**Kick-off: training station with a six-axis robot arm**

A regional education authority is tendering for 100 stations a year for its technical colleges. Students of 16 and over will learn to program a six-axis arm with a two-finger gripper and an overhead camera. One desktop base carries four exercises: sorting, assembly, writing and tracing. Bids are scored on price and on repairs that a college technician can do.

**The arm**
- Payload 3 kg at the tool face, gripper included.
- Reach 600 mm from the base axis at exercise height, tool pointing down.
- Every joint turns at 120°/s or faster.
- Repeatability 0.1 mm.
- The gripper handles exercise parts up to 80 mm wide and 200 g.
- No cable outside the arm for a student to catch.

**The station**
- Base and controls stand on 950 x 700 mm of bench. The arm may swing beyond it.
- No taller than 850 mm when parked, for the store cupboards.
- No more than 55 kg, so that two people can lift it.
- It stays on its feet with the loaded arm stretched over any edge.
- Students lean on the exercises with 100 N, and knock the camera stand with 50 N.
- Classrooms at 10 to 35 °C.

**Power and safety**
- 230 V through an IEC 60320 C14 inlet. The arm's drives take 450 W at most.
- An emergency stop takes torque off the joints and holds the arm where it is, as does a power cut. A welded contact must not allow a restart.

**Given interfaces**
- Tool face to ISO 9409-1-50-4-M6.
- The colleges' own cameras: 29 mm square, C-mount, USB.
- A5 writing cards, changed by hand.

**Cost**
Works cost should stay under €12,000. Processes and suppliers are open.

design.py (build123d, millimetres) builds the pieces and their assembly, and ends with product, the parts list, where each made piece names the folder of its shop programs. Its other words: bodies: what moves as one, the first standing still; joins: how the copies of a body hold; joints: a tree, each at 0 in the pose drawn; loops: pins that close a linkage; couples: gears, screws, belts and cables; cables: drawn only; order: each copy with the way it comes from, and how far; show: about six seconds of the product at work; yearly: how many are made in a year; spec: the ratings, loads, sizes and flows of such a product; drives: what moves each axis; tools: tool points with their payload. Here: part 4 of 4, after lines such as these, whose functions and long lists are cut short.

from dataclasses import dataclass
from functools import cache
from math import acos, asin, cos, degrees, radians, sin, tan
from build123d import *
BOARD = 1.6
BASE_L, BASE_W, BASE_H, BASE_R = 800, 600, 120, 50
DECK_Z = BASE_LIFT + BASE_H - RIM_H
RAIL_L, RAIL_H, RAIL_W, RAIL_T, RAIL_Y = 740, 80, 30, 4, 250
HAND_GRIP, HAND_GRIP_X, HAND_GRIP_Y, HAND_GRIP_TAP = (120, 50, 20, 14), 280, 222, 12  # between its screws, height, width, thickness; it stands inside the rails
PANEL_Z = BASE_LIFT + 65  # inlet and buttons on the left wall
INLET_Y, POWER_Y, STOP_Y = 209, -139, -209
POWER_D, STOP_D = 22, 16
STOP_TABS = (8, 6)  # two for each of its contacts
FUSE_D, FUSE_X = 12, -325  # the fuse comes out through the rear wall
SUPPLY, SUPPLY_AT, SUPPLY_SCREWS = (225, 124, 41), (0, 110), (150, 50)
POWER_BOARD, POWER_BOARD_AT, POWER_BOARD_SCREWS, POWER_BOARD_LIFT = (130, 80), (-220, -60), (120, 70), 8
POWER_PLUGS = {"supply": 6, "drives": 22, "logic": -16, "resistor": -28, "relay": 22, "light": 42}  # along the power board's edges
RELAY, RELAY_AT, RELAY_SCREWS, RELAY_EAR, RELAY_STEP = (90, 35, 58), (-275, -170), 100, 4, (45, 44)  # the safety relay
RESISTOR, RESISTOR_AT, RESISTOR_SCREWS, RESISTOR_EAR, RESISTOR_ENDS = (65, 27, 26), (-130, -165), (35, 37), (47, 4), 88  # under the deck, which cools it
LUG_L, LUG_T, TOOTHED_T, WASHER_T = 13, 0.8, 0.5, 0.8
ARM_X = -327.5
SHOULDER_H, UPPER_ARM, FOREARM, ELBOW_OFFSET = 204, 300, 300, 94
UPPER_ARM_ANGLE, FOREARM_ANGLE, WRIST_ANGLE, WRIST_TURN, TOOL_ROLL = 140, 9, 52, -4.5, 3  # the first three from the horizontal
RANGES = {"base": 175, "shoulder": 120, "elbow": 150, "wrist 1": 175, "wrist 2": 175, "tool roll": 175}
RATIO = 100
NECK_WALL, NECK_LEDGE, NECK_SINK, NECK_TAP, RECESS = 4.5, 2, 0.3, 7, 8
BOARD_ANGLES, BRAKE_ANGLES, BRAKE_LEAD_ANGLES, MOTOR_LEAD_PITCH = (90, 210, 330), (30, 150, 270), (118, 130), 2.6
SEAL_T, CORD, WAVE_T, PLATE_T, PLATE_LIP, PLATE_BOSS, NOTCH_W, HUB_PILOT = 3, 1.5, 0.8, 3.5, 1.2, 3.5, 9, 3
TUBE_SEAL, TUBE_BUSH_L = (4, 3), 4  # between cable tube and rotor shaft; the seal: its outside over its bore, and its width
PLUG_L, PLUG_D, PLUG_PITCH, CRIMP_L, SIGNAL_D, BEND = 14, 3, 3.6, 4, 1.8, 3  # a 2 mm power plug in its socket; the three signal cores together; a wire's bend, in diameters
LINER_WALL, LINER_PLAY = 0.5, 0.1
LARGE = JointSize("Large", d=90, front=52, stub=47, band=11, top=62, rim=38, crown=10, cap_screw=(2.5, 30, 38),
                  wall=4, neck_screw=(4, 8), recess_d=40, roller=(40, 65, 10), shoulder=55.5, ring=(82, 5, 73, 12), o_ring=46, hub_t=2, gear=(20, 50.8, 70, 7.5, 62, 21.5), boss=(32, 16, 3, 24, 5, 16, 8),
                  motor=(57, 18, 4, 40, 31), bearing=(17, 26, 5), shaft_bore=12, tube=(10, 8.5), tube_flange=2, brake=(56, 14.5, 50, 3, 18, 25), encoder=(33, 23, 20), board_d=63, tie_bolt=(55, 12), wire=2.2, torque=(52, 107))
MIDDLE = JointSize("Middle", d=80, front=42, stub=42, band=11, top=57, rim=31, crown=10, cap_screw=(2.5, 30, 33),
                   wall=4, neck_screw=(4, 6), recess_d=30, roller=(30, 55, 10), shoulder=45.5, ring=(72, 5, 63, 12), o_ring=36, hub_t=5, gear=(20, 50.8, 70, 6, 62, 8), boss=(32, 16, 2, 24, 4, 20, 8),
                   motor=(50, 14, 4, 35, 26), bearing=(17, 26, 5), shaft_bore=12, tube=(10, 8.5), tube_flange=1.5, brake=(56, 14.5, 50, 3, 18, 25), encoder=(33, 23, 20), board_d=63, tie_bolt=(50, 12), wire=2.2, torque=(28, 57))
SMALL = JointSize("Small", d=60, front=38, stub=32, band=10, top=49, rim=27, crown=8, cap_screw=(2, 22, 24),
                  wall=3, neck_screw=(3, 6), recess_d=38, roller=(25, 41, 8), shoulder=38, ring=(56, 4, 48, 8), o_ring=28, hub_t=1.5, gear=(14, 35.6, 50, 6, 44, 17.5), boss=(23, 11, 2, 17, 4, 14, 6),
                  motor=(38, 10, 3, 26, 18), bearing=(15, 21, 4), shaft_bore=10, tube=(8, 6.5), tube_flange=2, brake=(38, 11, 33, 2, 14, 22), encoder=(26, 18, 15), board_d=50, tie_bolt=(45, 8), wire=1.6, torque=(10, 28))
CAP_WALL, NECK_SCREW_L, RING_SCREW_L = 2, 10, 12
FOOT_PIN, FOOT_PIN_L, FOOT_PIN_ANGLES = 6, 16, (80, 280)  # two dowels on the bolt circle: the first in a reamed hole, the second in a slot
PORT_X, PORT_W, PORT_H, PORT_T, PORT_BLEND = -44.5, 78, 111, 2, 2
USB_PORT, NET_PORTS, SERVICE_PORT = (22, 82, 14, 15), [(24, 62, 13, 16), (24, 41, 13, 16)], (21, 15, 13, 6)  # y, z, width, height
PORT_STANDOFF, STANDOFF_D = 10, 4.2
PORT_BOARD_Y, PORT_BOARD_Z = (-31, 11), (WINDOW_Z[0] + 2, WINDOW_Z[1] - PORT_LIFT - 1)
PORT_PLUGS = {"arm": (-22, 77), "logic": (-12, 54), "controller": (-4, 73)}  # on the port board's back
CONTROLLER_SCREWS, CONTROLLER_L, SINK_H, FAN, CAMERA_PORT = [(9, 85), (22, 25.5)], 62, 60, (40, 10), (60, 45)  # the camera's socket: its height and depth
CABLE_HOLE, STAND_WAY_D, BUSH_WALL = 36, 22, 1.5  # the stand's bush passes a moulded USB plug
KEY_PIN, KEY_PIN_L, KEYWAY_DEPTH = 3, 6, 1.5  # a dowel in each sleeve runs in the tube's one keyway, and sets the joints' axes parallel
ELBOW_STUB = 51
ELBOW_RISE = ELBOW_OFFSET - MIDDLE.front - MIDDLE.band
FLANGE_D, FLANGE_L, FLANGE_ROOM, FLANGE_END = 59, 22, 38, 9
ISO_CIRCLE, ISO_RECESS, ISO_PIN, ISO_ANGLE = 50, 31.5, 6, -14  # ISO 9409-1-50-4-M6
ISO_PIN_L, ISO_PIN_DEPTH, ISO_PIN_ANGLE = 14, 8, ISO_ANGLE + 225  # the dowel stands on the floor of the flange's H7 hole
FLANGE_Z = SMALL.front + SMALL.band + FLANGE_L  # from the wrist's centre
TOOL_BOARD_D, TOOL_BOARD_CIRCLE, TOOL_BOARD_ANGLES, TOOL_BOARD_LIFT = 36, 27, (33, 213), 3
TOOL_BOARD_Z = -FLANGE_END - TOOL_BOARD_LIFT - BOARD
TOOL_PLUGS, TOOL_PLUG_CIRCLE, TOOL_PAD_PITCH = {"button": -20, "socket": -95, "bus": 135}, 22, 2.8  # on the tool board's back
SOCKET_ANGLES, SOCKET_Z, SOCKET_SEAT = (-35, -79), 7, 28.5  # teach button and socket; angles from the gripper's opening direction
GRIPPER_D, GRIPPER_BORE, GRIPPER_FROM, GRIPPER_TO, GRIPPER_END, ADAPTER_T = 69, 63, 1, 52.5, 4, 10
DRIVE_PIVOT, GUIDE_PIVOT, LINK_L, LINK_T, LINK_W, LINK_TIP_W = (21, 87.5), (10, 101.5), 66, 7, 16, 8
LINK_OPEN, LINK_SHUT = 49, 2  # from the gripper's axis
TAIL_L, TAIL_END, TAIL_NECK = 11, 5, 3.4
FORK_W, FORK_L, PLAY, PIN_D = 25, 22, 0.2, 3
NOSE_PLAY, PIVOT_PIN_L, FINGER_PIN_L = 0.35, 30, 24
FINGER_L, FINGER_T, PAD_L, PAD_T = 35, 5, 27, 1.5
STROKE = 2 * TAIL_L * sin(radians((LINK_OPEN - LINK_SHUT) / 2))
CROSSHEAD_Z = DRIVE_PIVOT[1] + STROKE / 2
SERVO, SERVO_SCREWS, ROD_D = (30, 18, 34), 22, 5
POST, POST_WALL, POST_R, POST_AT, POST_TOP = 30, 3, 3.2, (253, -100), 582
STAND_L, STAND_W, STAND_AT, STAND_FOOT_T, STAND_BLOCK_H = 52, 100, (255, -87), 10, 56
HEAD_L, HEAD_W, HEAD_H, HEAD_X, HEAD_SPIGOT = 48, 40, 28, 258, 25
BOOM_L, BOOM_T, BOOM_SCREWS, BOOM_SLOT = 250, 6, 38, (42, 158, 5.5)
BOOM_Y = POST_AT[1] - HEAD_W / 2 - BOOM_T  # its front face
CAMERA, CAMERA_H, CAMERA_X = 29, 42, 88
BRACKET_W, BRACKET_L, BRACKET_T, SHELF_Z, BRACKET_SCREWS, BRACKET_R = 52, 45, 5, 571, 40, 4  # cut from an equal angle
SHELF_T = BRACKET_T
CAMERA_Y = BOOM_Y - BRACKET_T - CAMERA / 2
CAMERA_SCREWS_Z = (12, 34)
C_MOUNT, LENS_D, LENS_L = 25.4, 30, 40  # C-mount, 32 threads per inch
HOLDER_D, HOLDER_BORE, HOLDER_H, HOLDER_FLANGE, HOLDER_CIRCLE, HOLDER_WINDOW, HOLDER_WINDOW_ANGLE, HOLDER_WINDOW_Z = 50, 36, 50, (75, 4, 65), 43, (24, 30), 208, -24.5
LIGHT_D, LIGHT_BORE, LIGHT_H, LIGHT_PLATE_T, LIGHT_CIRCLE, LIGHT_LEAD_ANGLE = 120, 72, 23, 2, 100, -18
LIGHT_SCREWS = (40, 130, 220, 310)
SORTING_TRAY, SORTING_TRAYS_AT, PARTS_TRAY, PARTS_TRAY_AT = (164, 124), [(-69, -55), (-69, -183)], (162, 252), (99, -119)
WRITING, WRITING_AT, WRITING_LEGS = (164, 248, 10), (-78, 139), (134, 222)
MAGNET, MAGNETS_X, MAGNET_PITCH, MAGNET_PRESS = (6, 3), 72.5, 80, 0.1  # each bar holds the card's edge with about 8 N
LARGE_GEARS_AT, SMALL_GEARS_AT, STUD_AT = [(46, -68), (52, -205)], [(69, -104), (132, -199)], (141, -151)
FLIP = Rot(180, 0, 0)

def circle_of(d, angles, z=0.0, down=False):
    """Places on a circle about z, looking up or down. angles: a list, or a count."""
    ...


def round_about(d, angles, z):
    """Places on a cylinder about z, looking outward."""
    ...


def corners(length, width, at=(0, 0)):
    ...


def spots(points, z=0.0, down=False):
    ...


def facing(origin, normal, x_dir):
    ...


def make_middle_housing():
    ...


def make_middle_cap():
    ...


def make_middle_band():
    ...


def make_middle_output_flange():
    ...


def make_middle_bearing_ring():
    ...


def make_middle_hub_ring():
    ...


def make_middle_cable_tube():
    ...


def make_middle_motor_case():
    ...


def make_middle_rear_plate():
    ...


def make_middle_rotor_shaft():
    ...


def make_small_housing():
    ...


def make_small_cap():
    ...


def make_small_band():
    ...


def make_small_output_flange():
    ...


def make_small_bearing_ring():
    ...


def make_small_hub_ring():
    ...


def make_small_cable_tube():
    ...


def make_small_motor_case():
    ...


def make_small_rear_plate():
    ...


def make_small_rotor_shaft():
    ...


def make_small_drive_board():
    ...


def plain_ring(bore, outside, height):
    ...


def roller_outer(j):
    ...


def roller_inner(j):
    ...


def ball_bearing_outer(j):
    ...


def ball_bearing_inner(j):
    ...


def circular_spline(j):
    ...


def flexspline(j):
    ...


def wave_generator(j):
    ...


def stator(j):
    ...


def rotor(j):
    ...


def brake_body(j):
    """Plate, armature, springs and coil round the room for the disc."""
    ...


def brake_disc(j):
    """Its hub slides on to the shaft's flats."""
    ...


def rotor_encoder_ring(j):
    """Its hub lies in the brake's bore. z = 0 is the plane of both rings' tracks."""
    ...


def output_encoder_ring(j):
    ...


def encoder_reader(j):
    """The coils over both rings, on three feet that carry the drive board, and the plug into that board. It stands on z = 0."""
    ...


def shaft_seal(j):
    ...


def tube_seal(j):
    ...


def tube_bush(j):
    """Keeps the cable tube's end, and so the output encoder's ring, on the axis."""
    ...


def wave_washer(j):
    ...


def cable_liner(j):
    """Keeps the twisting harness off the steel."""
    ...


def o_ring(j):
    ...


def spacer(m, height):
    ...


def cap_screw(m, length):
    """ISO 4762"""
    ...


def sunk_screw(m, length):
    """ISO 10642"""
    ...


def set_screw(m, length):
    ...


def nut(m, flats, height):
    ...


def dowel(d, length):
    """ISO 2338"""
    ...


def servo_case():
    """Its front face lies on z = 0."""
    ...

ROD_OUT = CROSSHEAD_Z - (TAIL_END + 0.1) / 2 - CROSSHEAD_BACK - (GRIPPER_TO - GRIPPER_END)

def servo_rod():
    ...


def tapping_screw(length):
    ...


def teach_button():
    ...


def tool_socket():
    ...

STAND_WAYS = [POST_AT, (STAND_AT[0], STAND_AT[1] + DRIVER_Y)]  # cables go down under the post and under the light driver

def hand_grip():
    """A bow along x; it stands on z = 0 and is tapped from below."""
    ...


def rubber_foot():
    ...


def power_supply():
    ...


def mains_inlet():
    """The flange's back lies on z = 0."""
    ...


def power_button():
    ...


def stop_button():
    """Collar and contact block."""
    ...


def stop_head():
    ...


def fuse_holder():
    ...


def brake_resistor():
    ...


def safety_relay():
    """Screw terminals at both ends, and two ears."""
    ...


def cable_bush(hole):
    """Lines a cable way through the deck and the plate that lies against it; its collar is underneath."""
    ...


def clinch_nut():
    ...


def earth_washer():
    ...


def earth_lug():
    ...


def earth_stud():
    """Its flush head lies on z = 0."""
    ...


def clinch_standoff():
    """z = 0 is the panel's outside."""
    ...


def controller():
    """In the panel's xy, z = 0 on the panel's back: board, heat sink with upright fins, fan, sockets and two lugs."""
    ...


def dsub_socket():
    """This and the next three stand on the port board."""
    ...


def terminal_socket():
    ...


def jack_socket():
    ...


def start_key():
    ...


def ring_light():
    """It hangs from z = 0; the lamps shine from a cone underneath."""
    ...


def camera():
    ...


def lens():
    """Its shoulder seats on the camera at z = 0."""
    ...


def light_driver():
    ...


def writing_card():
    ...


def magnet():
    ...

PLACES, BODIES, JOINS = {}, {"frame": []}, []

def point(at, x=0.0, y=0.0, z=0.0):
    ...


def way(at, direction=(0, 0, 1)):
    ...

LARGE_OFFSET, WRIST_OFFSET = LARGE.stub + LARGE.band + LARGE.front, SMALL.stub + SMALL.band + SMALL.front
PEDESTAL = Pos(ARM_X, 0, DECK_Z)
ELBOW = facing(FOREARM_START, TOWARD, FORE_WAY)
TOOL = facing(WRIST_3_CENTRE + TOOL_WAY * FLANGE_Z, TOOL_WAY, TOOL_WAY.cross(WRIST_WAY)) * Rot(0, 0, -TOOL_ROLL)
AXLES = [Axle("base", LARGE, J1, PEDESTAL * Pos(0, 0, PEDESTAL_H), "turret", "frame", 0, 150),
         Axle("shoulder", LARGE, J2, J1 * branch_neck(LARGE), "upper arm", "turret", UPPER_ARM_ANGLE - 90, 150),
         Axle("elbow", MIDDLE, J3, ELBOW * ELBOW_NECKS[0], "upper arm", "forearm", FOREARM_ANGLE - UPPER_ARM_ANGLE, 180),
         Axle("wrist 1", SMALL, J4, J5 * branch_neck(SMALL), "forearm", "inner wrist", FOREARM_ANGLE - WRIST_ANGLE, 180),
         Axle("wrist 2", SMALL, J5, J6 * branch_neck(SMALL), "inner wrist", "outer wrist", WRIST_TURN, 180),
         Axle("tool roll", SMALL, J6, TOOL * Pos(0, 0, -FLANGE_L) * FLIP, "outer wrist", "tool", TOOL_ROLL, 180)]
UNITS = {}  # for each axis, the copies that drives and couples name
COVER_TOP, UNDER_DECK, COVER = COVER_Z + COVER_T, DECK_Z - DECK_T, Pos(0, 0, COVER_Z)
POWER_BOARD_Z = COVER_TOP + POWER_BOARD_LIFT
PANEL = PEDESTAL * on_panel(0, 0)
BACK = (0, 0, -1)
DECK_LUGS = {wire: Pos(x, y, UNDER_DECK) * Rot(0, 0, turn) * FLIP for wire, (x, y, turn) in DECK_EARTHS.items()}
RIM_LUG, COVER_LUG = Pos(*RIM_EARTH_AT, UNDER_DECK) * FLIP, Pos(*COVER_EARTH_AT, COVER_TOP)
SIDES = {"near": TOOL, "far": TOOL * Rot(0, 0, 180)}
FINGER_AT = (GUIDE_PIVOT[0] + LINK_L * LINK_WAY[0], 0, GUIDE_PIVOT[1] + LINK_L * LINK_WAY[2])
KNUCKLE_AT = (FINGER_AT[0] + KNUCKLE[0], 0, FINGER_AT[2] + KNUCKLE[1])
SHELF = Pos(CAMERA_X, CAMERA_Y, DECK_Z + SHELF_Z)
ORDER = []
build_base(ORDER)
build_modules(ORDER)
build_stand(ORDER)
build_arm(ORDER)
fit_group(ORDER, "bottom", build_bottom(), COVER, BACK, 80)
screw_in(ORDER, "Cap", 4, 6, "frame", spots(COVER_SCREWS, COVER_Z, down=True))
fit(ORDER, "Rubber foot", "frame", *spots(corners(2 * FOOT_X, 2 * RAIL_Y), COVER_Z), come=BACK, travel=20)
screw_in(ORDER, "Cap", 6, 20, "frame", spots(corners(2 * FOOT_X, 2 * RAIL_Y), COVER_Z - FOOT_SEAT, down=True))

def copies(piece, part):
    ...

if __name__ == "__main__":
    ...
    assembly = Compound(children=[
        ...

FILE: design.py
        *copies("Large rotor encoder ring", rotor_encoder_ring(LARGE)),  # Large rotor encoder ring
        *copies("Large output encoder ring", output_encoder_ring(LARGE)),  # Large output encoder ring
        *copies("Large shaft seal", shaft_seal(LARGE)),  # Large shaft seal
        *copies("Large wave washer", wave_washer(LARGE)),  # Large wave washer
        *copies("Large cable liner", cable_liner(LARGE)),  # Large cable liner
        *copies("Large encoder reader", encoder_reader(LARGE)),  # Large encoder reader
        *copies("Large tube seal", tube_seal(LARGE)),  # Large tube seal
        *copies("Large tube bush", tube_bush(LARGE)),  # Large tube bush
        *copies("Middle housing", make_middle_housing()),  # Middle housing
        *copies("Middle cap", make_middle_cap()),  # Middle cap
        *copies("Middle band", make_middle_band()),  # Middle band
        *copies("Middle output flange", make_middle_output_flange()),  # Middle output flange
        *copies("Middle bearing ring", make_middle_bearing_ring()),  # Middle bearing ring
        *copies("Middle hub ring", make_middle_hub_ring()),  # Middle hub ring
        *copies("Middle cable tube", make_middle_cable_tube()),  # Middle cable tube
        *copies("Middle motor case", make_middle_motor_case()),  # Middle motor case
        *copies("Middle rear plate", make_middle_rear_plate()),  # Middle rear plate
        *copies("Middle rotor shaft", make_middle_rotor_shaft()),  # Middle rotor shaft
        *copies("Middle roller bearing outer", roller_outer(MIDDLE)),  # Middle roller bearing outer
        *copies("Middle roller bearing inner", roller_inner(MIDDLE)),  # Middle roller bearing inner
        *copies("Middle O-ring", o_ring(MIDDLE)),  # Middle O-ring
        *copies("Middle circular spline", circular_spline(MIDDLE)),  # Middle circular spline
        *copies("Middle flexspline", flexspline(MIDDLE)),  # Middle flexspline
        *copies("Middle wave generator", wave_generator(MIDDLE)),  # Middle wave generator
        *copies("Middle stator", stator(MIDDLE)),  # Middle stator
        *copies("Middle rotor", rotor(MIDDLE)),  # Middle rotor
        *copies("Middle brake", brake_body(MIDDLE)),  # Middle brake
        *copies("Middle brake disc", brake_disc(MIDDLE)),  # Middle brake disc
        *copies("Middle cable liner", cable_liner(MIDDLE)),  # Middle cable liner
        *copies("Small housing", make_small_housing()),  # Small housing
        *copies("Small cap", make_small_cap()),  # Small cap
        *copies("Small band", make_small_band()),  # Small band
        *copies("Small output flange", make_small_output_flange()),  # Small output flange
        *copies("Small bearing ring", make_small_bearing_ring()),  # Small bearing ring
        *copies("Small hub ring", make_small_hub_ring()),  # Small hub ring
        *copies("Small cable tube", make_small_cable_tube()),  # Small cable tube
        *copies("Small motor case", make_small_motor_case()),  # Small motor case
        *copies("Small rear plate", make_small_rear_plate()),  # Small rear plate
        *copies("Small rotor shaft", make_small_rotor_shaft()),  # Small rotor shaft
        *copies("Small drive board", make_small_drive_board()),  # Small drive board
        *copies("Small roller bearing outer", roller_outer(SMALL)),  # Small roller bearing outer
        *copies("Small roller bearing inner", roller_inner(SMALL)),  # Small roller bearing inner
        *copies("Small O-ring", o_ring(SMALL)),  # Small O-ring
        *copies("Small circular spline", circular_spline(SMALL)),  # Small circular spline
        *copies("Small flexspline", flexspline(SMALL)),  # Small flexspline
        *copies("Small wave generator", wave_generator(SMALL)),  # Small wave generator
        *copies("Small stator", stator(SMALL)),  # Small stator
        *copies("Small rotor", rotor(SMALL)),  # Small rotor
        *copies("Small rotor bearing outer", ball_bearing_outer(SMALL)),  # Small rotor bearing outer
        *copies("Small rotor bearing inner", ball_bearing_inner(SMALL)),  # Small rotor bearing inner
        *copies("Small brake", brake_body(SMALL)),  # Small brake
        *copies("Small brake disc", brake_disc(SMALL)),  # Small brake disc
        *copies("Small rotor encoder ring", rotor_encoder_ring(SMALL)),  # Small rotor encoder ring
        *copies("Small output encoder ring", output_encoder_ring(SMALL)),  # Small output encoder ring
        *copies("Small shaft seal", shaft_seal(SMALL)),  # Small shaft seal
        *copies("Small wave washer", wave_washer(SMALL)),  # Small wave washer
        *copies("Small cable liner", cable_liner(SMALL)),  # Small cable liner
        *copies("Small encoder reader", encoder_reader(SMALL)),  # Small encoder reader
        *copies("Small tube seal", tube_seal(SMALL)),  # Small tube seal
        *copies("Small tube bush", tube_bush(SMALL)),  # Small tube bush
        *copies("Earth lug", earth_lug()),  # Earth lug
        *copies("Mains inlet", mains_inlet()),  # Mains inlet
        *copies("Nut M3", nut(3, 5.5, 2.4)),  # Nut M3
        *copies("Power button", power_button()),  # Power button
        *copies("Power button nut", nut(POWER_D, 25, 3)),  # Power button nut
        *copies("Stop button", stop_button()),  # Stop button
        *copies("Stop button head", stop_head()),  # Stop button head
        *copies("Stop button nut", nut(STOP_D, 19, 3)),  # Stop button nut
        *copies("Writing card", writing_card()),  # Writing card
        *copies("Light driver", light_driver()),  # Light driver
        *copies("Camera", camera()),  # Camera
        *copies("Lens", lens()),  # Lens
        *copies("Ring light", ring_light()),  # Ring light
        *copies("Clinch standoff", clinch_standoff()),  # Clinch standoff
        *copies("D-sub socket", dsub_socket()),  # D-sub socket
        *copies("Terminal socket", terminal_socket()),  # Terminal socket
        *copies("Start key", start_key()),  # Start key
        *copies("Jack socket", jack_socket()),  # Jack socket
        *copies("Controller", controller()),  # Controller
        *copies("Teach button", teach_button()),  # Teach button
        *copies("Tool socket", tool_socket()),  # Tool socket
        *copies("Tool pin", dowel(ISO_PIN, ISO_PIN_L)),  # Tool pin
        *copies("Tool board spacer", spacer(2.5, TOOL_BOARD_LIFT)),  # Tool board spacer
        *copies("Foot pin", dowel(FOOT_PIN, FOOT_PIN_L)),  # Foot pin
        *copies("Key pin", dowel(KEY_PIN, KEY_PIN_L)),  # Key pin
        *copies("Magnet", magnet()),  # Magnet
        *copies("Gripper servo", servo_case()),  # Gripper servo
        *copies("Gripper servo rod", servo_rod()),  # Gripper servo rod
        *copies("Tapping screw", tapping_screw(13)),  # Tapping screw
        *copies("Pivot pin", dowel(PIN_D, PIVOT_PIN_L)),  # Pivot pin
        *copies("Finger pin", dowel(PIN_D, FINGER_PIN_L)),  # Finger pin
        *copies("Knuckle pin", dowel(PIN_D, LINK_W)),  # Knuckle pin
        *copies("Power supply", power_supply()),  # Power supply
        *copies("Board standoff", nut(3, 5.5, POWER_BOARD_LIFT)),  # Board standoff
        *copies("Fuse holder", fuse_holder()),  # Fuse holder
        *copies("Fuse holder nut", nut(FUSE_D, 15, 3)),  # Fuse holder nut
        *copies("Earth washer", earth_washer()),  # Earth washer
        *copies("Nut M4", nut(4, 7, 3.2)),  # Nut M4
        *copies("Brake resistor", brake_resistor()),  # Brake resistor
        *copies("Safety relay", safety_relay()),  # Safety relay
        *copies("Earth stud", earth_stud()),  # Earth stud
        *copies("Washer M4", plain_ring(4.3, 9, WASHER_T)),  # Washer M4
        *copies("Boom screw", cap_screw(5, 14)),  # Boom screw
        *copies("Arm cable bush", cable_bush(CABLE_HOLE)),  # Arm cable bush
        *copies("Stand cable bush", cable_bush(STAND_WAY_D)),  # Stand cable bush
        *copies("Clinch nut", clinch_nut()),  # Clinch nut
        *copies("Washer M5", plain_ring(5.3, 10, 1)),  # Washer M5
        *copies("Rubber foot", rubber_foot()),  # Rubber foot
        *copies("Hand grip", hand_grip()),  # Hand grip
        *copies("Cap screw M2.5x30", cap_screw(2.5, 30)),  # Cap screw M2.5x30
        *copies("Cap screw M2.5x8", cap_screw(2.5, 8)),  # Cap screw M2.5x8
        *copies("Cap screw M2x14", cap_screw(2, 14)),  # Cap screw M2x14
        *copies("Cap screw M2x22", cap_screw(2, 22)),  # Cap screw M2x22
        *copies("Cap screw M3x18", cap_screw(3, 18)),  # Cap screw M3x18
        *copies("Cap screw M3x25", cap_screw(3, 25)),  # Cap screw M3x25
        *copies("Cap screw M3x45", cap_screw(3, 45)),  # Cap screw M3x45
        *copies("Cap screw M3x5", cap_screw(3, 5)),  # Cap screw M3x5
        *copies("Cap screw M3x50", cap_screw(3, 50)),  # Cap screw M3x50
        *copies("Cap screw M3x55", cap_screw(3, 55)),  # Cap screw M3x55
        *copies("Cap screw M3x6", cap_screw(3, 6)),  # Cap screw M3x6
        *copies("Cap screw M3x8", cap_screw(3, 8)),  # Cap screw M3x8
        *copies("Cap screw M4x10", cap_screw(4, 10)),  # Cap screw M4x10
        *copies("Cap screw M4x12", cap_screw(4, 12)),  # Cap screw M4x12
        *copies("Cap screw M4x14", cap_screw(4, 14)),  # Cap screw M4x14
        *copies("Cap screw M4x16", cap_screw(4, 16)),  # Cap screw M4x16
        *copies("Cap screw M4x18", cap_screw(4, 18)),  # Cap screw M4x18
        *copies("Cap screw M4x20", cap_screw(4, 20)),  # Cap screw M4x20
        *copies("Cap screw M4x6", cap_screw(4, 6)),  # Cap screw M4x6
        *copies("Cap screw M4x8", cap_screw(4, 8)),  # Cap screw M4x8
        *copies("Cap screw M5x12", cap_screw(5, 12)),  # Cap screw M5x12
        *copies("Cap screw M5x16", cap_screw(5, 16)),  # Cap screw M5x16
        *copies("Cap screw M5x30", cap_screw(5, 30)),  # Cap screw M5x30
        *copies("Cap screw M6x16", cap_screw(6, 16)),  # Cap screw M6x16
        *copies("Cap screw M6x20", cap_screw(6, 20)),  # Cap screw M6x20
        *copies("Cap screw M6x35", cap_screw(6, 35)),  # Cap screw M6x35
        *copies("Set screw M6x12", set_screw(6, 12)),  # Set screw M6x12
        *copies("Sunk screw M2.5x6", sunk_screw(2.5, 6)),  # Sunk screw M2.5x6
        *copies("Sunk screw M3x10", sunk_screw(3, 10)),  # Sunk screw M3x10
        *copies("Sunk screw M3x12", sunk_screw(3, 12)),  # Sunk screw M3x12
        *copies("Sunk screw M3x8", sunk_screw(3, 8)),  # Sunk screw M3x8
        *copies("Sunk screw M4x10", sunk_screw(4, 10)),  # Sunk screw M4x10
        *copies("Sunk screw M5x16", sunk_screw(5, 16)),  # Sunk screw M5x16
    ])


# ---------------------------------------------------------------- wiring
def via(body, at, spot, direction):
    return [body, point(at, *spot), way(at, direction)]


def backward(path):
    return [[body, spot, [-v for v in direction]] for body, spot, direction in reversed(path)]


CORES = ("red", "black", "violet")  # 24 V, 0 V, and the signal cores: SAFE and the CAN pair


def inner_plugs(j):
    """Where the wires for the hollow shaft leave their three plugs on the drive board, each along its own +x."""
    top = j.z_board + BOARD
    return [Pos(s * PLUG_PITCH / 2, -BEND * j.wire, top + PLUG_D / 2) * Rot(0, 0, 90) for s in (1, -1)] + [Pos(0, BEND * SIGNAL_D, top + 1) * Rot(0, 0, -90)]


def outer_plugs(j):
    """The same for the branch."""
    x, top = j.board_d / 2 - (6.5 if j is SMALL else 5), j.z_board + BOARD
    return [Pos(x, -PLUG_PITCH, top + PLUG_D / 2), Pos(x, 0, top + PLUG_D / 2), Pos(x, 1.5 * PLUG_PITCH, top + 1)]


def motor_pad(j):
    return j.board_d / 2 - 2.5


def tool_plug(name):
    """A place on the tool board's back, looking away from it."""
    return circle_of(TOOL_PLUG_CIRCLE, [TOOL_PLUGS[name]], TOOL_BOARD_Z, down=True)[0]


def lane(j, core):
    return (1, -1, 0)[core] * (j.wire + SIGNAL_D) / 2


def from_plug(axle, plug):
    return [via(axle.body, axle.at * plug, (x, 0, 0), (1, 0, 0)) for x in (-CRIMP_L, 0)]


def down_the_tube(axle, core, side=1):
    """From the board's inner plug, through the hollow shaft, to the output flange."""
    j, plug = axle.size, inner_plugs(axle.size)[core]
    return [*from_plug(axle, plug), via(axle.body, axle.at, (lane(j, core), 0, plug.position.Z - abs(plug.position.Y)), BACK),
            via(axle.output, axle.out, (0, side * lane(j, core), j.z_liner), BACK)]


def out_of_the_branch(axle, core):
    """From the board's outer plug, down the notch beside the motor, out of the branch."""
    j, at, body, plug = axle.size, axle.at, axle.body, outer_plugs(axle.size)[core]
    bend, y, case = BEND * LARGE.wire, (core - 1) * LARGE.wire, j.gear[2] / 2
    return [*from_plug(axle, plug), via(body, at, (plug.position.X + bend, y, plug.position.Z - bend), BACK), via(body, at, (case - 1, y, j.z_brake), BACK),
            via(body, at, (case + 3, y, j.z_stack_end - 1), (0.5, 0, -0.87)), via(body, at, (j.stub + RECESS + 5, y, 0), (1, 0, 0))]


def cable(d, colour, path):
    return {"d": d, "finish": f"{colour} plastic", "through": path}


def harness():
    """From board to board, made up ready: the power wires end in single plugs, male for 24 V and female for 0 V, and each plug passes the liners."""
    base, shoulder, elbow, wrist_1, wrist_2, roll = AXLES
    for core, colour in enumerate(CORES):
        signals, wide, narrow = core == 2, lane(LARGE, core), lane(SMALL, core)
        thick, thin = (SIGNAL_D, SIGNAL_D) if signals else (LARGE.wire, SMALL.wire)
        start = [in_pedestal("arm", BACK)] if signals else [on_power_board(8 - POWER_BOARD[0] / 2, POWER_PLUGS["drives"] + 1.25 * wide, (-1, 0, 0)),
                                                            *[via("frame", PEDESTAL, (wide, y, z), (0, 0, 1)) for y, z in ((-6, -35), (-6, 0), (-16, 30), (-16, 85))]]
        yield cable(thick, colour, start + [via("frame", PEDESTAL, (0, wide, 125), (0, 0, 1))] + backward(down_the_tube(base, core)))
        yield cable(thick, colour, out_of_the_branch(base, core)[:-1] + backward(down_the_tube(shoulder, core)))
        yield cable(thick, colour, out_of_the_branch(shoulder, core) + backward(out_of_the_branch(elbow, core)))
        turn = [via("forearm", ELBOW, (0, wide, ELBOW_RISE), BACK), via("forearm", ELBOW, (ELBOW_STUB, wide, 0), (1, 0, 0))]
        yield cable(thick, colour, down_the_tube(elbow, core) + turn + backward(out_of_the_branch(wrist_1, core)))
        for near, far in ((wrist_1, wrist_2), (wrist_2, roll)):
            yield cable(thin, colour, down_the_tube(near, core, -1) + backward(out_of_the_branch(far, core)[:-1]))
        yield cable(thin, colour, down_the_tube(roll, core) + [via("tool", roll.out, (0, narrow, SMALL.z_liner - 3), BACK), via("tool", TOOL * tool_plug("bus"), (0, (-1.5, -0.5, 1)[core] * TOOL_PAD_PITCH, 0), BACK)])


def joint_leads(axle):
    j, at, body = axle.size, axle.at, axle.body
    d, z = 1.2 if j is SMALL else 1.4, j.z_stack_end + j.motor[2] - 1.2
    out, pad = j.motor[0] / 2 - 2, motor_pad(j)
    beside = max(out + BEND * d, j.brake[0] / 2 + d)
    for y, colour in ((-MOTOR_LEAD_PITCH, "yellow"), (0, "green"), (MOTOR_LEAD_PITCH, "blue")):
        yield cable(d, colour, [via(body, at, (-out, y, z), (-1, 0, 0)), via(body, at, (-beside, y, z + beside - out), (0, 0, 1)), via(body, at, (-pad, y, j.z_board), (0, 0, 1))])
    for place in circle_of(j.brake[2], BRAKE_LEAD_ANGLES):
        yield cable(1, "white", [via(body, at * place, (0, 0, j.z_lid), (0, 0, 1)), via(body, at * place, (0, 0, j.z_board), (0, 0, 1))])


def flange_leads():
    """Teach button (three cores), tool socket (four) and gripper (four) plug into the tool board. The gripper's lead has 50 of slack, so that it is plugged in before its body goes on."""
    for name, angle in zip(("button", "socket"), SOCKET_ANGLES):
        back = TOOL * Rot(0, 0, angle)
        yield cable(1.6, "grey", [via("tool", back, (SOCKET_SEAT - 8, 0, SOCKET_Z - FLANGE_L), (-1, 0, 0)), via("tool", back, (16, 0, -FLANGE_L + 2), BACK), via("tool", back, (11, 0, -FLANGE_L - 3), (-1, 0, 0)),
                                  via("tool", TOOL * tool_plug(name), (0, 0, 4), BACK)])
    gap, side = (ADAPTER_T + GRIPPER_TO - GRIPPER_END - SERVO[2]) / 2, SERVO[1] / 2
    loop = (((0, 0, TOOL_BOARD_Z + BOARD + 4), (0, 0, 1)), ((0, 0, gap - 7), (0, 0, 1)), ((0, 7, gap), (0, 1, 0)), ((0, side + 3, gap), (0, 1, 0)), ((-2, side + 10, gap + 7), (0, 0, 1)),
            ((-7, side + 10, gap + 22), (0, 0, 1)), ((0, side + 10, gap + 29), (1, 0, 0)), ((7, side + 8, gap + 22), BACK), ((7, side, gap + 14), (0, -1, 0)))
    for core, colour in enumerate(CORES):
        yield cable(1.1, colour, [via("tool", TOOL * Pos(1.2 * (core - 1), 0), *way_point) for way_point in loop])


def on_power_board(x, y, direction):
    return via("frame", Pos(*POWER_BOARD_AT, POWER_BOARD_Z + BOARD), (x, y, 4), direction)


def in_pedestal(plug, direction, up=0):
    return via("frame", PANEL, (-PORT_PLUGS[plug][0], PORT_PLUGS[plug][1] + up, -PORT_STANDOFF - BOARD - 4), direction)


def fixed(d, colour, *points):
    return cable(d, colour, [["frame", list(spot), list(direction)] for spot, direction in points])


def pair(d, colours, *points):
    """Two cores side by side."""
    return [fixed(d, colour, *[([v + 0.45 * s * d for v in spot], direction) for spot, direction in points]) for colour, s in zip(colours, (1, -1))]


def base_wiring():
    right, left, up, down, rear, front = (1, 0, 0), (-1, 0, 0), (0, 0, 1), BACK, (0, 1, 0), (0, -1, 0)
    inlet, button, stop = -BASE_L / 2 + 24, -BASE_L / 2 + 37, -BASE_L / 2 + 38
    terminal = lambda k: ((SUPPLY_AT[0] - SUPPLY[0] / 2 + 9, SUPPLY_AT[1] + 40 - 10 * k, COVER_TOP + 14), down)
    on_board, on_ports = lambda *where: on_power_board(*where)[1:], lambda *where: in_pedestal(*where)[1:]
    on_edge = lambda plug, aside, direction: on_board(POWER_PLUGS[plug] + aside, 6 - POWER_BOARD[1] / 2, direction)
    on_relay = lambda end, k: ((RELAY_AT[0] + end * RELAY[0] / 2, RELAY_AT[1] + 5 * (k - 2.5), COVER_TOP + RELAY_STEP[1] - 8), right)
    lug = lambda at, s: (point(at, LUG_L, 0, TOOTHED_T + LUG_T + 0.7), way(at, (s, 0, 0)))
    beside_rail = -RAIL_L / 2 - 12
    yield fixed(2.6, "brown", ((inlet, INLET_Y - 7, PANEL_Z - 2), right), ((inlet + 13, INLET_Y - 7, PANEL_Z - 15), down), ((inlet + 3, INLET_Y - 2, 40), left), ((beside_rail - 5, INLET_Y + 14, 40), rear),
                ((beside_rail - 5, RAIL_Y - 14, 42), rear), ((beside_rail + 10, RAIL_Y, 48), right), ((FUSE_X - 13, RAIL_Y, PANEL_Z), right), ((FUSE_X, BASE_W / 2 - 32, PANEL_Z), rear))
    yield fixed(2.6, "brown", ((FUSE_X - 5.5, BASE_W / 2 - 22, PANEL_Z), left), ((beside_rail, RAIL_Y - 8, 56), front), ((beside_rail, INLET_Y - 25, 52), front), ((-310, -80, 55), front), ((button, POWER_Y + 5.5, PANEL_Z), left))
    yield fixed(2.6, "brown", ((button, POWER_Y - 5.5, PANEL_Z), right), ((-295, -80, 72), rear), ((-200, 140, 75), right), terminal(1))
    yield fixed(2.6, "blue", ((inlet, INLET_Y + 7, PANEL_Z - 2), right), ((-200, 170, 70), right), terminal(0))
    yield fixed(2.6, "green", ((inlet, INLET_Y, PANEL_Z + 2), right), lug(DECK_LUGS["inlet"], -1))
    yield fixed(2.6, "green", lug(DECK_LUGS["rim"], 1), lug(RIM_LUG, -1))
    yield fixed(2.6, "green", lug(DECK_LUGS["cover"], 1), ((-195, 205, 80), down), ((-180, 195, 50), down), lug(COVER_LUG, -1))
    yield fixed(2.6, "green", lug(DECK_LUGS["supply"], 1), ((-150, 130, 75), right), terminal(2))
    for k, (colour, s) in enumerate((("red", 1), ("black", -1))):
        yield fixed(3.6, colour, terminal(6 + k)[:1] + (up,), ((-125, 40 - 10 * k, 72), front), ((-125, -20, 50), front), on_board(POWER_BOARD[0] / 2 - 8, POWER_PLUGS["supply"] + 2.5 * s, left))
        end = (RESISTOR_AT[0] + s * RESISTOR_ENDS / 2, RESISTOR_AT[1], UNDER_DECK - RESISTOR[2] / 2)
        yield fixed(2.2, "white", on_edge("resistor", 2.54 * s - 5.08, front), ((end[0] - 25, -125, 80), right), (end, front))
        yield fixed(1.6, "white", on_edge("resistor", 2.54 * s + 5.08, front), ((-170, -135, 55 + 2 * s), right), ((RESISTOR_AT[0] + 3 * s, RESISTOR_AT[1], UNDER_DECK - RESISTOR[2] - 6), up))
    for k, (y, z) in enumerate(corners(*STOP_TABS)):
        yield fixed(1.6, "yellow", ((stop, STOP_Y + y, PANEL_Z + z), right), on_relay(-1, k))
    for k, colour in enumerate(("orange", "black", "orange", "yellow", "yellow")):
        yield fixed(1.6, colour, on_relay(1, k), on_edge("relay", 2.5 * (2 - k), rear))
    to_ports = lambda aside: (on_board(6 - POWER_BOARD[0] / 2, POWER_PLUGS["logic"] + aside, left), ((ARM_X + 8, aside / 2 - 8, 75), up), ((ARM_X + 8, aside / 2 - 8, DECK_Z + 5), up), on_ports("logic", (0, 0, 1), aside))
    yield from pair(1.6, ("orange", "black"), *to_ports(3.75))
    yield fixed(2.6, "yellow", *to_ports(-3.75))
    on_controller = lambda up: (tuple(point(PANEL, USB_PORT[2] / 2 - USB_PORT[0] + 1.5, PORT_PLUGS["controller"][1] + up, -19.5)), rear)
    yield from pair(1.2, ("orange", "black"), on_ports("controller", BACK, -1.5), on_controller(-1.5))
    yield fixed(2.2, "grey", on_ports("controller", BACK, 1.5), on_controller(1.5))
    (post_x, post_y), (driver_x, driver_y) = STAND_WAYS
    driver_z, head_z, behind = DECK_Z + STAND_FOOT_T, DECK_Z + POST_TOP + HEAD_H / 2 - 1, BOOM_Y + BOOM_T + 12
    yield from pair(1.6, ("orange", "black"), on_edge("light", 0, front), ((-150, -120, 45), right), ((driver_x - 40, driver_y, 60), right), ((driver_x - 3, driver_y, 97), up), ((driver_x - 3, driver_y, driver_z), up))
    up_the_post = lambda y: [((post_x, post_y + y, 95), up), ((post_x, post_y + y, head_z - 10), up), ((post_x - 10, post_y + y, head_z), left), ((post_x - 25, post_y + y, head_z), left)]
    lead = SHELF * Pos(0, 0, -HOLDER_H - LIGHT_PLATE_T) * round_about(LIGHT_D + 20, [LIGHT_LEAD_ANGLE], -5)[0]
    lamp_z = lead.position.Z
    yield from pair(1.2, ("black", "black"), ((driver_x + 3, driver_y, driver_z), down), ((driver_x + 3, driver_y, 95), down), ((post_x + 2, (post_y + driver_y) / 2, 78), front), *up_the_post(-2),
                    ((CAMERA_X + 45, behind, head_z - 7), left), ((CAMERA_X + 16, behind + 2, head_z - 35), down), ((CAMERA_X + 16, behind + 2, lamp_z + 22), down),
                    ((CAMERA_X + 40, behind + 14, lamp_z + 9), right), ((CAMERA_X + 74, CAMERA_Y + 6, lamp_z), front), (tuple(point(lead)), way(lead, (0.0, 0.75, -0.66))))
    plug = (CAMERA_X + 2, CAMERA_Y + 2.2, DECK_Z + SHELF_Z + SHELF_T + CAMERA_H + 3)
    port_x, port_y = ARM_X + PORT_X + CAMERA_PORT[1], USB_PORT[0] - USB_PORT[2] / 2 + 3.5
    yield fixed(3, "black", ((port_x, port_y, DECK_Z + CAMERA_PORT[0]), down), ((port_x, port_y - 1.5, DECK_Z + PORT_BOARD_Z[0] + 2), down), ((port_x, 14, DECK_Z - 2), down), ((port_x, 12, 85), down), ((-270, 20, 62), right), ((post_x - 40, post_y + 2, 62), right), *up_the_post(2),
                ((CAMERA_X + 40, behind + 5, head_z + 7), left), ((CAMERA_X + 2, behind - 12, plug[2]), front), (plug, front))


# Supply rails:
#   230 V, 2.5 A: inlet, fuse holder, power button, power supply. Earth goes to the deck; rim and wall, bottom cover and supply each have a wire and a point of their own on it.
#   DRIVES, 24 V, 12 A for long and 18 A (the arm's 450 W) for a second, as the controller limits it: supply, 15 A fuse and power relay on the power board, then red and black ETFE wires (2 mm2, plugs 20 A)
#     from drive board to drive board. A 10 A fuse where it enters each wrist guards the 0.8 mm2 wires beyond, which carry 7 A at the wrists' ratings. The rail is charged through 10 ohm before the relay closes.
#   Braking lifts that rail: from 26.5 V down to 25.5 V the power board switches the 2.2 ohm resistor across it by the thick white pair, 320 W. Its thermal switch (thin white pair) feeds the safety relay.
#   SAFE, 24 V, 1.6 A: supply, 2 A fuse, the safety relay's contact. It alone feeds all six brake coils, all gate drivers and the power relay's coil, and no motor can feed it back. It runs with the CAN pair in the violet lead.
#   Stop button: each NC contact has its own channel of the safety relay (four yellow wires). A stop takes SAFE away: the bridges can't switch, the brakes close, and DRIVES is parted from the supply.
#     Only the start key brings it back, and the key is fed through the power relay's NC contact, so that a welded relay bars the start. The port board tells the controller of both.
#   LOGIC, 24 V, 2 A: supply, 3 A fuse, orange and black pair to the port board, and on to the controller and its fan, with a grey lead for USB and sound; other pairs feed the light driver and the safety relay.
#   Each drive board feeds its motor (three leads) and its brake (white pair), and reads both encoder rings through the reader that is plugged into its underside. The CAN bus ends in 120 ohm on the port board and the tool board.
#   Tool board: teach button and its lamp; the tool socket's 24 V (0.75 A fuse), 0 V, protected output and input; the gripper's 24 V (0.75 A fuse), 0 V and CAN pair.
#   Camera and ring light: black leads down the post, to the controller's inner USB socket and the light driver.
CABLES = [*harness(), *[lead for axle in AXLES for lead in joint_leads(axle)], *flange_leads(), *base_wiring()]


# ---------------------------------------------------------------- product
def made(material, finish, folder=None):
    return {"material": material, "finish": finish, **({"folder": folder} if folder else {})}


def bought(name, material, finish, grams, **more):
    return {"bought": name, "material": material, "finish": finish, "grams": grams, **more}


def thread(male, d, pitch, at, depth):
    return {"male": male, "d": d, "pitch": pitch, "from": point(at), "to": point(at, z=-depth)}


def panel_nut(d, grams):
    return bought(f"panel nut M{d}x1", "brass", "nickel", grams, threads=[thread(False, d, 1, Pos(0, 0, 3), 3)])


WHITE, BLUE, BLACK, RED, ALUMINIUM = "white paint", "#1463dc paint", "#262626 paint", "#b3161b paint", "aluminium"
BAR_STOCK, CASTING, SHEET, STEEL = "aluminium 6061-T6", "aluminium A356", "aluminium 5052-H32", ("steel C45", "blackened steel")
JOINT_GRAMS = {"Large": (100, 60, 100, 35, 80, 220, 76), "Middle": (80, 45, 72, 20, 55, 114, 49), "Small": (28, 17, 40, 18, 27, 47, 17)}  # roller bearing 2, gear 3, motor 2

MOTOR_TORQUE = {"Large": 0.8, "Middle": 0.42, "Small": 0.15}
BRAKES = {"Large": (1.32, 7), "Middle": (0.62, 5), "Small": (0.32, 5)}  # N m, W; at the shoulder 2.8 times the loaded arm's weight, and at each joint under the gear's momentary peak


def joint_pieces(j):
    outer, inner, spline, flex, cam, windings, magnets = JOINT_GRAMS[j.name]
    small, roller = j is SMALL, "crossed roller bearing {} x {} x {}, split outer ring".format(*j.roller)
    # The reducers are stock sets with their own ratings, ordered with a plain bore in the cam: long cups of size 20 and 14, and in the short elbow the flat series of size 20.
    gear_set = f"strain wave reducer, cup component set {j.gear[0]}, {j.gear[2]} x {j.gear[3] + j.gear[5]:g}, {'flat' if j is MIDDLE else 'high torque'}, {RATIO} to 1"
    frame = (BAR_STOCK, ALUMINIUM) if small else STEEL  # the wrists are kept light
    motor = f"frameless torque motor {j.motor[0]} x {j.motor[1]}, bore {j.motor[4]}, 24 V, {MOTOR_TORQUE[j.name]} N m"
    brake = "spring-applied brake {} N m, 24 V {} W, bore {} with two flats, {} x {}".format(*BRAKES[j.name], j.bearing[0] - 1, *j.brake[:2])
    pieces = {"housing": made(CASTING, WHITE), "cap": made("PA12", BLUE), "band": made("silicone", "#1463dc rubber"), "output flange": made(*STEEL), "bearing ring": made(*frame), "hub ring": made(*STEEL),
              "cable tube": made(*STEEL), "motor case": made(*STEEL) if j is LARGE else made(BAR_STOCK, ALUMINIUM), "rear plate": made(*frame), "rotor shaft": made(*STEEL),
              "cable liner": bought(f"nylon sleeve {j.tube[1] - LINER_PLAY:g} x {LINER_WALL}, cut to {j.z_tube_end - j.z_liner:.0f}", "PA6", "white plastic", 0.8 if small else 1.3),
              "roller bearing outer": bought(roller, "bearing steel", "bright steel", outer), "roller bearing inner": bought(roller, "bearing steel", "bright steel", inner),
              "circular spline": bought(gear_set, "cast iron", "grey steel", spline), "flexspline": bought(gear_set, "alloy steel", "bright steel", flex), "wave generator": bought(gear_set, "bearing steel", "bright steel", cam),
              "stator": bought(motor, "laminated silicon steel and copper", "copper", windings), "rotor": bought(motor, "steel ring with neodymium magnets", "nickel", magnets),
              "brake": bought(brake, "steel", "zinc steel", 60 if small else 170), "brake disc": bought(brake, "steel", "grey steel", 9 if small else 20),
              "O-ring": {"bought": f"ORING {j.o_ring}x{CORD}", "material": "rubber NBR", "finish": "black rubber"}}
    if j is not MIDDLE:
        bearing = "ball bearing {}-2RS C3, {} x {} x {}".format(6702 if small else 6803, *j.bearing)  # the front one has both rings pressed
        encoder = f"dual inductive encoder kit {j.encoder[0]}, both rings absolute over one turn, 17 bit, SPI, 3.3 V"
        pieces |= {"drive board": made("FR4", "green"), "rotor bearing outer": bought(bearing, "bearing steel", "bright steel", 2.4 if small else 5), "rotor bearing inner": bought(bearing, "bearing steel", "bright steel", 1.2 if small else 3),
                   "rotor encoder ring": bought(encoder, "aluminium", ALUMINIUM, 2.5 if small else 4), "output encoder ring": bought(encoder, "aluminium", ALUMINIUM, 0.4 if small else 0.7),
                   "encoder reader": bought(encoder, "FR4", "green", 2 if small else 4),
                   "shaft seal": bought(f"rotary shaft seal {j.bearing[0]} x {j.seal_d} x {SEAL_T}", "rubber NBR", "black rubber", 0.6),
                   "tube seal": bought(f"rotary shaft seal {j.tube[0]} x {j.tube[0] + TUBE_SEAL[0]} x {TUBE_SEAL[1]}", "rubber NBR", "black rubber", 0.3),
                   "tube bush": bought(f"sintered bronze bush {j.tube[0]} x {j.shaft_bore} x {TUBE_BUSH_L}", "sintered bronze", "bronze", 0.8 if small else 0.9),
                   "wave washer": bought(f"wave washer for a {j.bearing[1]} mm bearing", "spring steel", "blackened steel", 0.5)}
    return {f"{j.name} {kind}": entry for kind, entry in pieces.items()}


SERVO_NAME, STOP_NAME = "micro linear servo actuator 24 V 6 W, stroke 10, 150 N, self-locking, CAN, with a plugged lead", "emergency stop button 16 mm, 25 mm head, twist release, 2 NC"
SCREWS = {"Cap": "ISO4762", "Sunk": "ISO10642", "Set": "ISO4026"}
PIECES = {
    **joint_pieces(LARGE), **joint_pieces(MIDDLE), **joint_pieces(SMALL),
    **{name: {"bought": f"{SCREWS[name.split()[0]]} {name.split()[-1]}", "finish": "stainless steel" if name.startswith("Sunk") and name != f"Sunk screw M3x{RING_SCREW_L}" else "blackened steel"} for name in PLACES if " screw M" in name},
    "Wall": made(SHEET, WHITE), "Rim": made(BAR_STOCK, WHITE), "Deck": made(BAR_STOCK, BLACK), "Backing plate": made("mild steel S235", "zinc steel"), "Rail": made("aluminium 6063-T6", ALUMINIUM),
    "Bottom cover": made(SHEET, ALUMINIUM), "Power board": made("FR4", "green"), "Port board": made("FR4", "green"), "Tool board": made("FR4", "green"),
    "Pedestal": made(CASTING, WHITE), "Port panel": made(SHEET, WHITE), "Elbow": made(CASTING, WHITE), "Tool flange": made("stainless steel 303", "stainless steel"),
    **{name: made(BAR_STOCK, WHITE) for name in ("Shoulder cone", "Upper tube", "Elbow collar", "Forearm collar", "Forearm tube", "Gripper body")},
    "Gripper adapter": made(BAR_STOCK, BLACK), "Gripper nose": made("PA12", WHITE), "Crosshead": made("brass C360", "brass"), "Finger pad": made("rubber NBR", "light grey rubber"),
    **{name: made(BAR_STOCK, RED) for name in ("Drive link", "Guide link", "Finger")},
    **{name: made(BAR_STOCK, BLACK) for name in ("Stand foot", "Post head", "Boom", "Camera bracket", "Light holder", "Tray frame", "Front leg", "Rear leg", "Writing frame", "Kit block", "Kit hub")},
    "Post": made("aluminium 6063-T6", BLACK), "Stand block": made(BAR_STOCK, ALUMINIUM), **{name: made(SHEET, BLACK) for name in ("Light plate", "Kit cheek", "Kit angle")},
    **{name: made(BAR_STOCK, "#d8d8dc paint") for name in ("Front plate", "Rear plate", "Tracing plate", "Pointer")},
    "Yellow tray": made("PETG", "#f0d722 plastic", "sorting_tray"), "Green tray": made("PETG", "#129412 plastic", "sorting_tray"), "Parts tray": made("PA12", "#dcdcdf plastic"),
    "Clamp bar": made("acetal (POM)", "white plastic"), "Large gear": made("acetal (POM)", "grey plastic"), "Small gear": made("acetal (POM)", "white plastic"), "Gear stud": made("acetal (POM)", "grey plastic"),
    "Writing card": bought("writing card, A5, 1 mm", "card", "#d5daf5 paper", 20, prop=True),
    "Nut M3": {"bought": "ISO4032 M3"}, "Nut M4": {"bought": "ISO4032 M4"}, "Tapping screw": {"bought": "TAPPING 2.9x13"}, "Washer M5": {"bought": "ISO7089 M5"}, "Clinch nut": {"bought": "CLINCH M6"},
    "Pivot pin": {"bought": f"ISO2338 {PIN_D}x{PIVOT_PIN_L}"}, "Finger pin": {"bought": f"ISO2338 {PIN_D}x{FINGER_PIN_L}"}, "Knuckle pin": {"bought": f"ISO2338 {PIN_D}x{LINK_W}"}, "Tool pin": {"bought": f"ISO2338 {ISO_PIN}x{ISO_PIN_L}"},
    "Foot pin": {"bought": f"ISO2338 {FOOT_PIN}x{FOOT_PIN_L}"}, "Key pin": {"bought": f"ISO2338 {KEY_PIN}x{KEY_PIN_L}"}, "Magnet": {"bought": "MAGNET {}x{}".format(*MAGNET)},
    "Earth stud": {"bought": "STUD M4x12"}, "Washer M4": {"bought": "ISO7089 M4"}, "Boom screw": {"bought": "ISO4762 M5x14", "finish": "stainless steel"},
    "Tool board spacer": bought(f"aluminium round spacer M2.5 x {TOOL_BOARD_LIFT}, plain", "aluminium", ALUMINIUM, 0.1),
    "Safety relay": bought("safety relay for an emergency stop, two channels, force-guided contacts 6 A, monitored start, 24 V 2 W", "PA6", "#e6c21e plastic", 150),
    "Clinch standoff": bought("blind self-clinching standoff M3 x 12", "steel", WHITE, 0.9, threads=[thread(False, 3, 0.5, Pos(0, 0, PORT_T + PORT_STANDOFF), 6.5)]),
    "Arm cable bush": bought(f"nylon cable bush {CABLE_HOLE} x 20, with collar", "PA6", "black plastic", 4), "Stand cable bush": bought(f"nylon cable bush {STAND_WAY_D} x 20, with collar", "PA6", "black plastic", 1.6),
    "Brake resistor": bought("wirewound resistor in an aluminium case, 2.2 ohm 100 W, with thermal switch 90 C", "aluminium", "#b8963c paint", 120),
    "Rubber foot": bought("rubber foot 38 x 20, screw hole M6, 36 kg", "rubber", "black rubber", 22),
    "Hand grip": bought("aluminium bow handle {} x {}, two M6 threads, 500 N".format(*HAND_GRIP), "aluminium", BLACK, 135,
                        threads=[thread(False, 6, 1, at, HAND_GRIP_TAP) for at in spots([(-HAND_GRIP[0] / 2, 0), (HAND_GRIP[0] / 2, 0)], down=True)]),
    "Board standoff": bought("hexagon standoff M3 x 8, tapped through", "brass", "nickel", 1.3, threads=[thread(False, 3, 0.5, Pos(0, 0, POWER_BOARD_LIFT), POWER_BOARD_LIFT)]),
    "Power supply": bought("enclosed power supply 24 V 600 W, 25 A, 225 x 124 x 41, with fan", "aluminium", ALUMINIUM, 950, threads=[thread(False, 4, 0.7, at, 6) for at in spots(corners(*SUPPLY_SCREWS), down=True)]),
    "Mains inlet": bought("IEC appliance inlet C14, 10 A, screwed, 6.3 mm tabs", "PA6", "black plastic", 12), "Earth lug": bought("ring terminal M4, 1.5 mm2", "copper", "tin", 0.5),
    "Earth washer": bought("toothed lock washer M4, DIN 6797 A, 4.3 x 8 x 0.5", "spring steel", "zinc steel", 0.1),
    "Power button": bought("panel push button switch 22 mm, latching, flush, 250 V 5 A", "stainless steel 304", "stainless steel", 34, threads=[thread(True, POWER_D, 1, Location(), 16)]), "Power button nut": panel_nut(POWER_D, 4),
    "Stop button": bought(STOP_NAME, "PA6", "light grey plastic", 18, threads=[thread(True, STOP_D, 1, Location(), 12)]), "Stop button head": bought(STOP_NAME, "PA6", "#c8141e plastic", 6), "Stop button nut": panel_nut(STOP_D, 2.8),
    "Fuse holder": bought("panel fuse holder 5 x 20 with fuse 250 V T5 A", "bakelite", "black plastic", 8, threads=[thread(True, FUSE_D, 1, Location(), 10)]), "Fuse holder nut": panel_nut(FUSE_D, 2),
    "Controller": bought("x86 single-board computer 24 V 12 W with heat sink and fan, two RJ45, four USB and wireless", "FR4 and aluminium", "dark grey steel", 180),
    "D-sub socket": bought("D-sub socket, 15 way, upright, for a board, with jack posts", "steel", "nickel", 12), "Terminal socket": bought("pluggable terminal block header, 2 x 6 way", "PA6", "#1e7a3c plastic", 7),
    "Jack socket": bought("3.5 mm jack socket, upright, for a board", "PA6", "black plastic", 1.5), "Start key": bought("lit push button switch 13 mm, momentary, for a board", "stainless steel 304", "stainless steel", 5),
    "Teach button": bought("lit push button switch M8, momentary, 24 V, with a plugged lead", "stainless steel 304", "stainless steel", 7, threads=[thread(True, 8, 0.75, Location(), 8)]),
    "Tool socket": bought("circular panel socket M8, 4 pins, 24 V 3 A, with a plugged lead", "brass", "nickel", 7, threads=[thread(True, 8, 0.75, Location(), 8)]),
    "Gripper servo": bought(SERVO_NAME, "aluminium", "black plastic", 45, threads=[thread(False, 3, 0.5, Pos(s * SERVO_SCREWS / 2, 0), 6) for s in (-1, 1)]),
    "Gripper servo rod": bought(SERVO_NAME, "stainless steel 304", "stainless steel", 8, threads=[thread(True, 3, 0.5, Pos(0, 0, ROD_OUT + 5.5), 5.5)]),
    "Camera": bought("industrial camera 29 x 29 x 42, C-mount, USB, 5 V 3 W", "aluminium", BLACK, 68,
                     threads=[thread(False, C_MOUNT, 0.794, FLIP, 8), *[thread(False, 3, 0.5, facing((0, CAMERA / 2, z), (0, 1, 0), (1, 0, 0)), 6) for z in CAMERA_SCREWS_Z]]),
    "Lens": bought("C-mount lens 12 mm", "aluminium and glass", BLACK, 60, threads=[thread(True, C_MOUNT, 0.794, Pos(0, 0, 4), 4)]),
    "Ring light": bought("LED ring light 120 mm, 24 V 8 W", "aluminium", "#8c8c8f paint", 230, threads=[thread(False, 2.5, 0.45, at, 6) for at in circle_of(LIGHT_CIRCLE, LIGHT_SCREWS)]),
    "Light driver": bought("dimmable LED driver 24 V 10 W", "ABS", "black plastic", 25),
}
for name, entry in PIECES.items():
    if "bought" not in entry:
        entry.setdefault("folder", name.lower().replace(" ", "_"))


def hinge(name, on, moves, at, spot=(0, 0, 0), axis=(0, 0, 1), **more):
    return {"name": name, "type": "hinge", "on": on, "moves": moves, "at": point(at, *spot), "axis": way(at, axis), **more}


JOINTS, COUPLES, DRIVES, LOOPS = [], [], [], []  # the ranges are the bare arm's; on the station the controller also keeps it off deck, modules and post
for axle in AXLES:
    carried = axle.size is LARGE  # the two large housings turn about their own outputs
    on, moves = (axle.output, axle.body) if carried else (axle.body, axle.output)
    JOINTS += [hinge(axle.name, on, moves, axle.at, (0, 0, axle.size.z_roller), range=[s * RANGES[axle.name] - axle.posed for s in (-1, 1)]), hinge(axle.rotor, axle.body, axle.rotor, axle.at, (0, 0, axle.size.z_stack))]
    COUPLES.append({"follows": axle.rotor, "drive": axle.name, "ratio": RATIO if carried else -RATIO, "between": UNITS[axle.name]["gear"], "unit": True})
    DRIVES.append({"joint": axle.name, "by": UNITS[axle.name]["motor"], "rated": axle.size.torque[0], "peak": axle.size.torque[1], "speed": axle.speed, "brake": True})
JOINTS.append({"name": "grip", "type": "slide", "on": "tool", "moves": "gripper rod", "at": point(TOOL, z=GRIPPER_TO), "axis": way(TOOL, BACK), "range": [0, round(STROKE, 2)]})
DRIVES.append({"joint": "grip", "by": ["Gripper servo-1", "Gripper servo rod-1"], "rated": 150, "peak": 200, "speed": 12, "brake": True})
for side, at in SIDES.items():
    across = (0, -1, 0)
    JOINTS += [hinge(f"{side} drive link", "tool", f"{side} drive link", at, (DRIVE_PIVOT[0], 0, DRIVE_PIVOT[1]), across),
               hinge(f"{side} guide link", "tool", f"{side} guide link", at, (GUIDE_PIVOT[0], 0, GUIDE_PIVOT[1]), across),
               hinge(f"{side} finger", f"{side} guide link", f"{side} finger", at, FINGER_AT, across)]
    tail_x = DRIVE_PIVOT[0] - TAIL_L * cos(radians((LINK_OPEN - LINK_SHUT) / 2))
    LOOPS += [{"between": [f"{side} finger", f"{side} drive link"], "at": point(at, *KNUCKLE_AT), "axis": way(at, across)},
              {"between": ["gripper rod", f"{side} drive link"], "type": "slot", "at": point(at, tail_x, 0, CROSSHEAD_Z), "axis": way(at, across), "along": way(at, (1, 0, 0))}]


def over(x, y, height, roll=0):
    """Joint values that hold the gripper upright, its tips that high above the deck at x, y."""
    aside = LARGE_OFFSET - ELBOW_OFFSET + WRIST_OFFSET
    target = Vector(x - ARM_X, y)
    turn = degrees(asin(y / target.length) + asin(aside / target.length))
    wrist = Vector((target.length ** 2 - aside ** 2) ** 0.5 - WRIST_OFFSET, height + FLANGE_Z + FINGER_AT[2] + FINGER_L - SHOULDER_H)
    rise, fold = degrees(asin(wrist.Y / wrist.length)), degrees(acos(wrist.length / (UPPER_ARM + FOREARM)))
    values = (turn, rise + fold - UPPER_ARM_ANGLE, -2 * fold - AXLES[2].posed, rise - fold - AXLES[3].posed, -WRIST_TURN, roll - TOOL_ROLL)
    return {axle.name: round(value, 1) for axle, value in zip(AXLES, values)}


product = {
    "name": "Desktop six-axis arm training station",
    "yearly": 100,
    "pieces": PIECES,
    "bodies": BODIES,
    "joins": JOINS,
    "joints": JOINTS,
    "loops": LOOPS,
    "couples": COUPLES,
    "drives": DRIVES,
    "tools": [{"on": "Tool flange-1", "at": point(TOOL), "payload_kg": 3}],
    "cables": CABLES,
    "order": ORDER,
    "show": [{"move": over(*SORTING_TRAYS_AT[1], 170, 45), "seconds": 1.1}, {"move": over(*LARGE_GEARS_AT[1], 160, 90), "seconds": 0.6}, {"move": over(*LARGE_GEARS_AT[1], 125, 90), "seconds": 0.4},
             {"move": {"grip": 5}, "seconds": 0.4}, {"move": over(*LARGE_GEARS_AT[1], 160, 90), "seconds": 0.4}, {"move": over(*SORTING_TRAYS_AT[0], 135, 0), "seconds": 0.9}, {"move": {"grip": 0}, "seconds": 0.4},
             {"move": {**over(*WRITING_AT, 170, -90), "grip": round(STROKE, 2)}, "seconds": 0.9}, {"move": {"wrist 2": 45}, "seconds": 0.4}, {"move": {name: 0 for name in [*RANGES, "grip"]}, "seconds": 1.1}],
    "spec": {"grams": 50000, "volts": 230, "watts": 450, "mates": [["Tool flange-1", "PCD 50"]]},
}
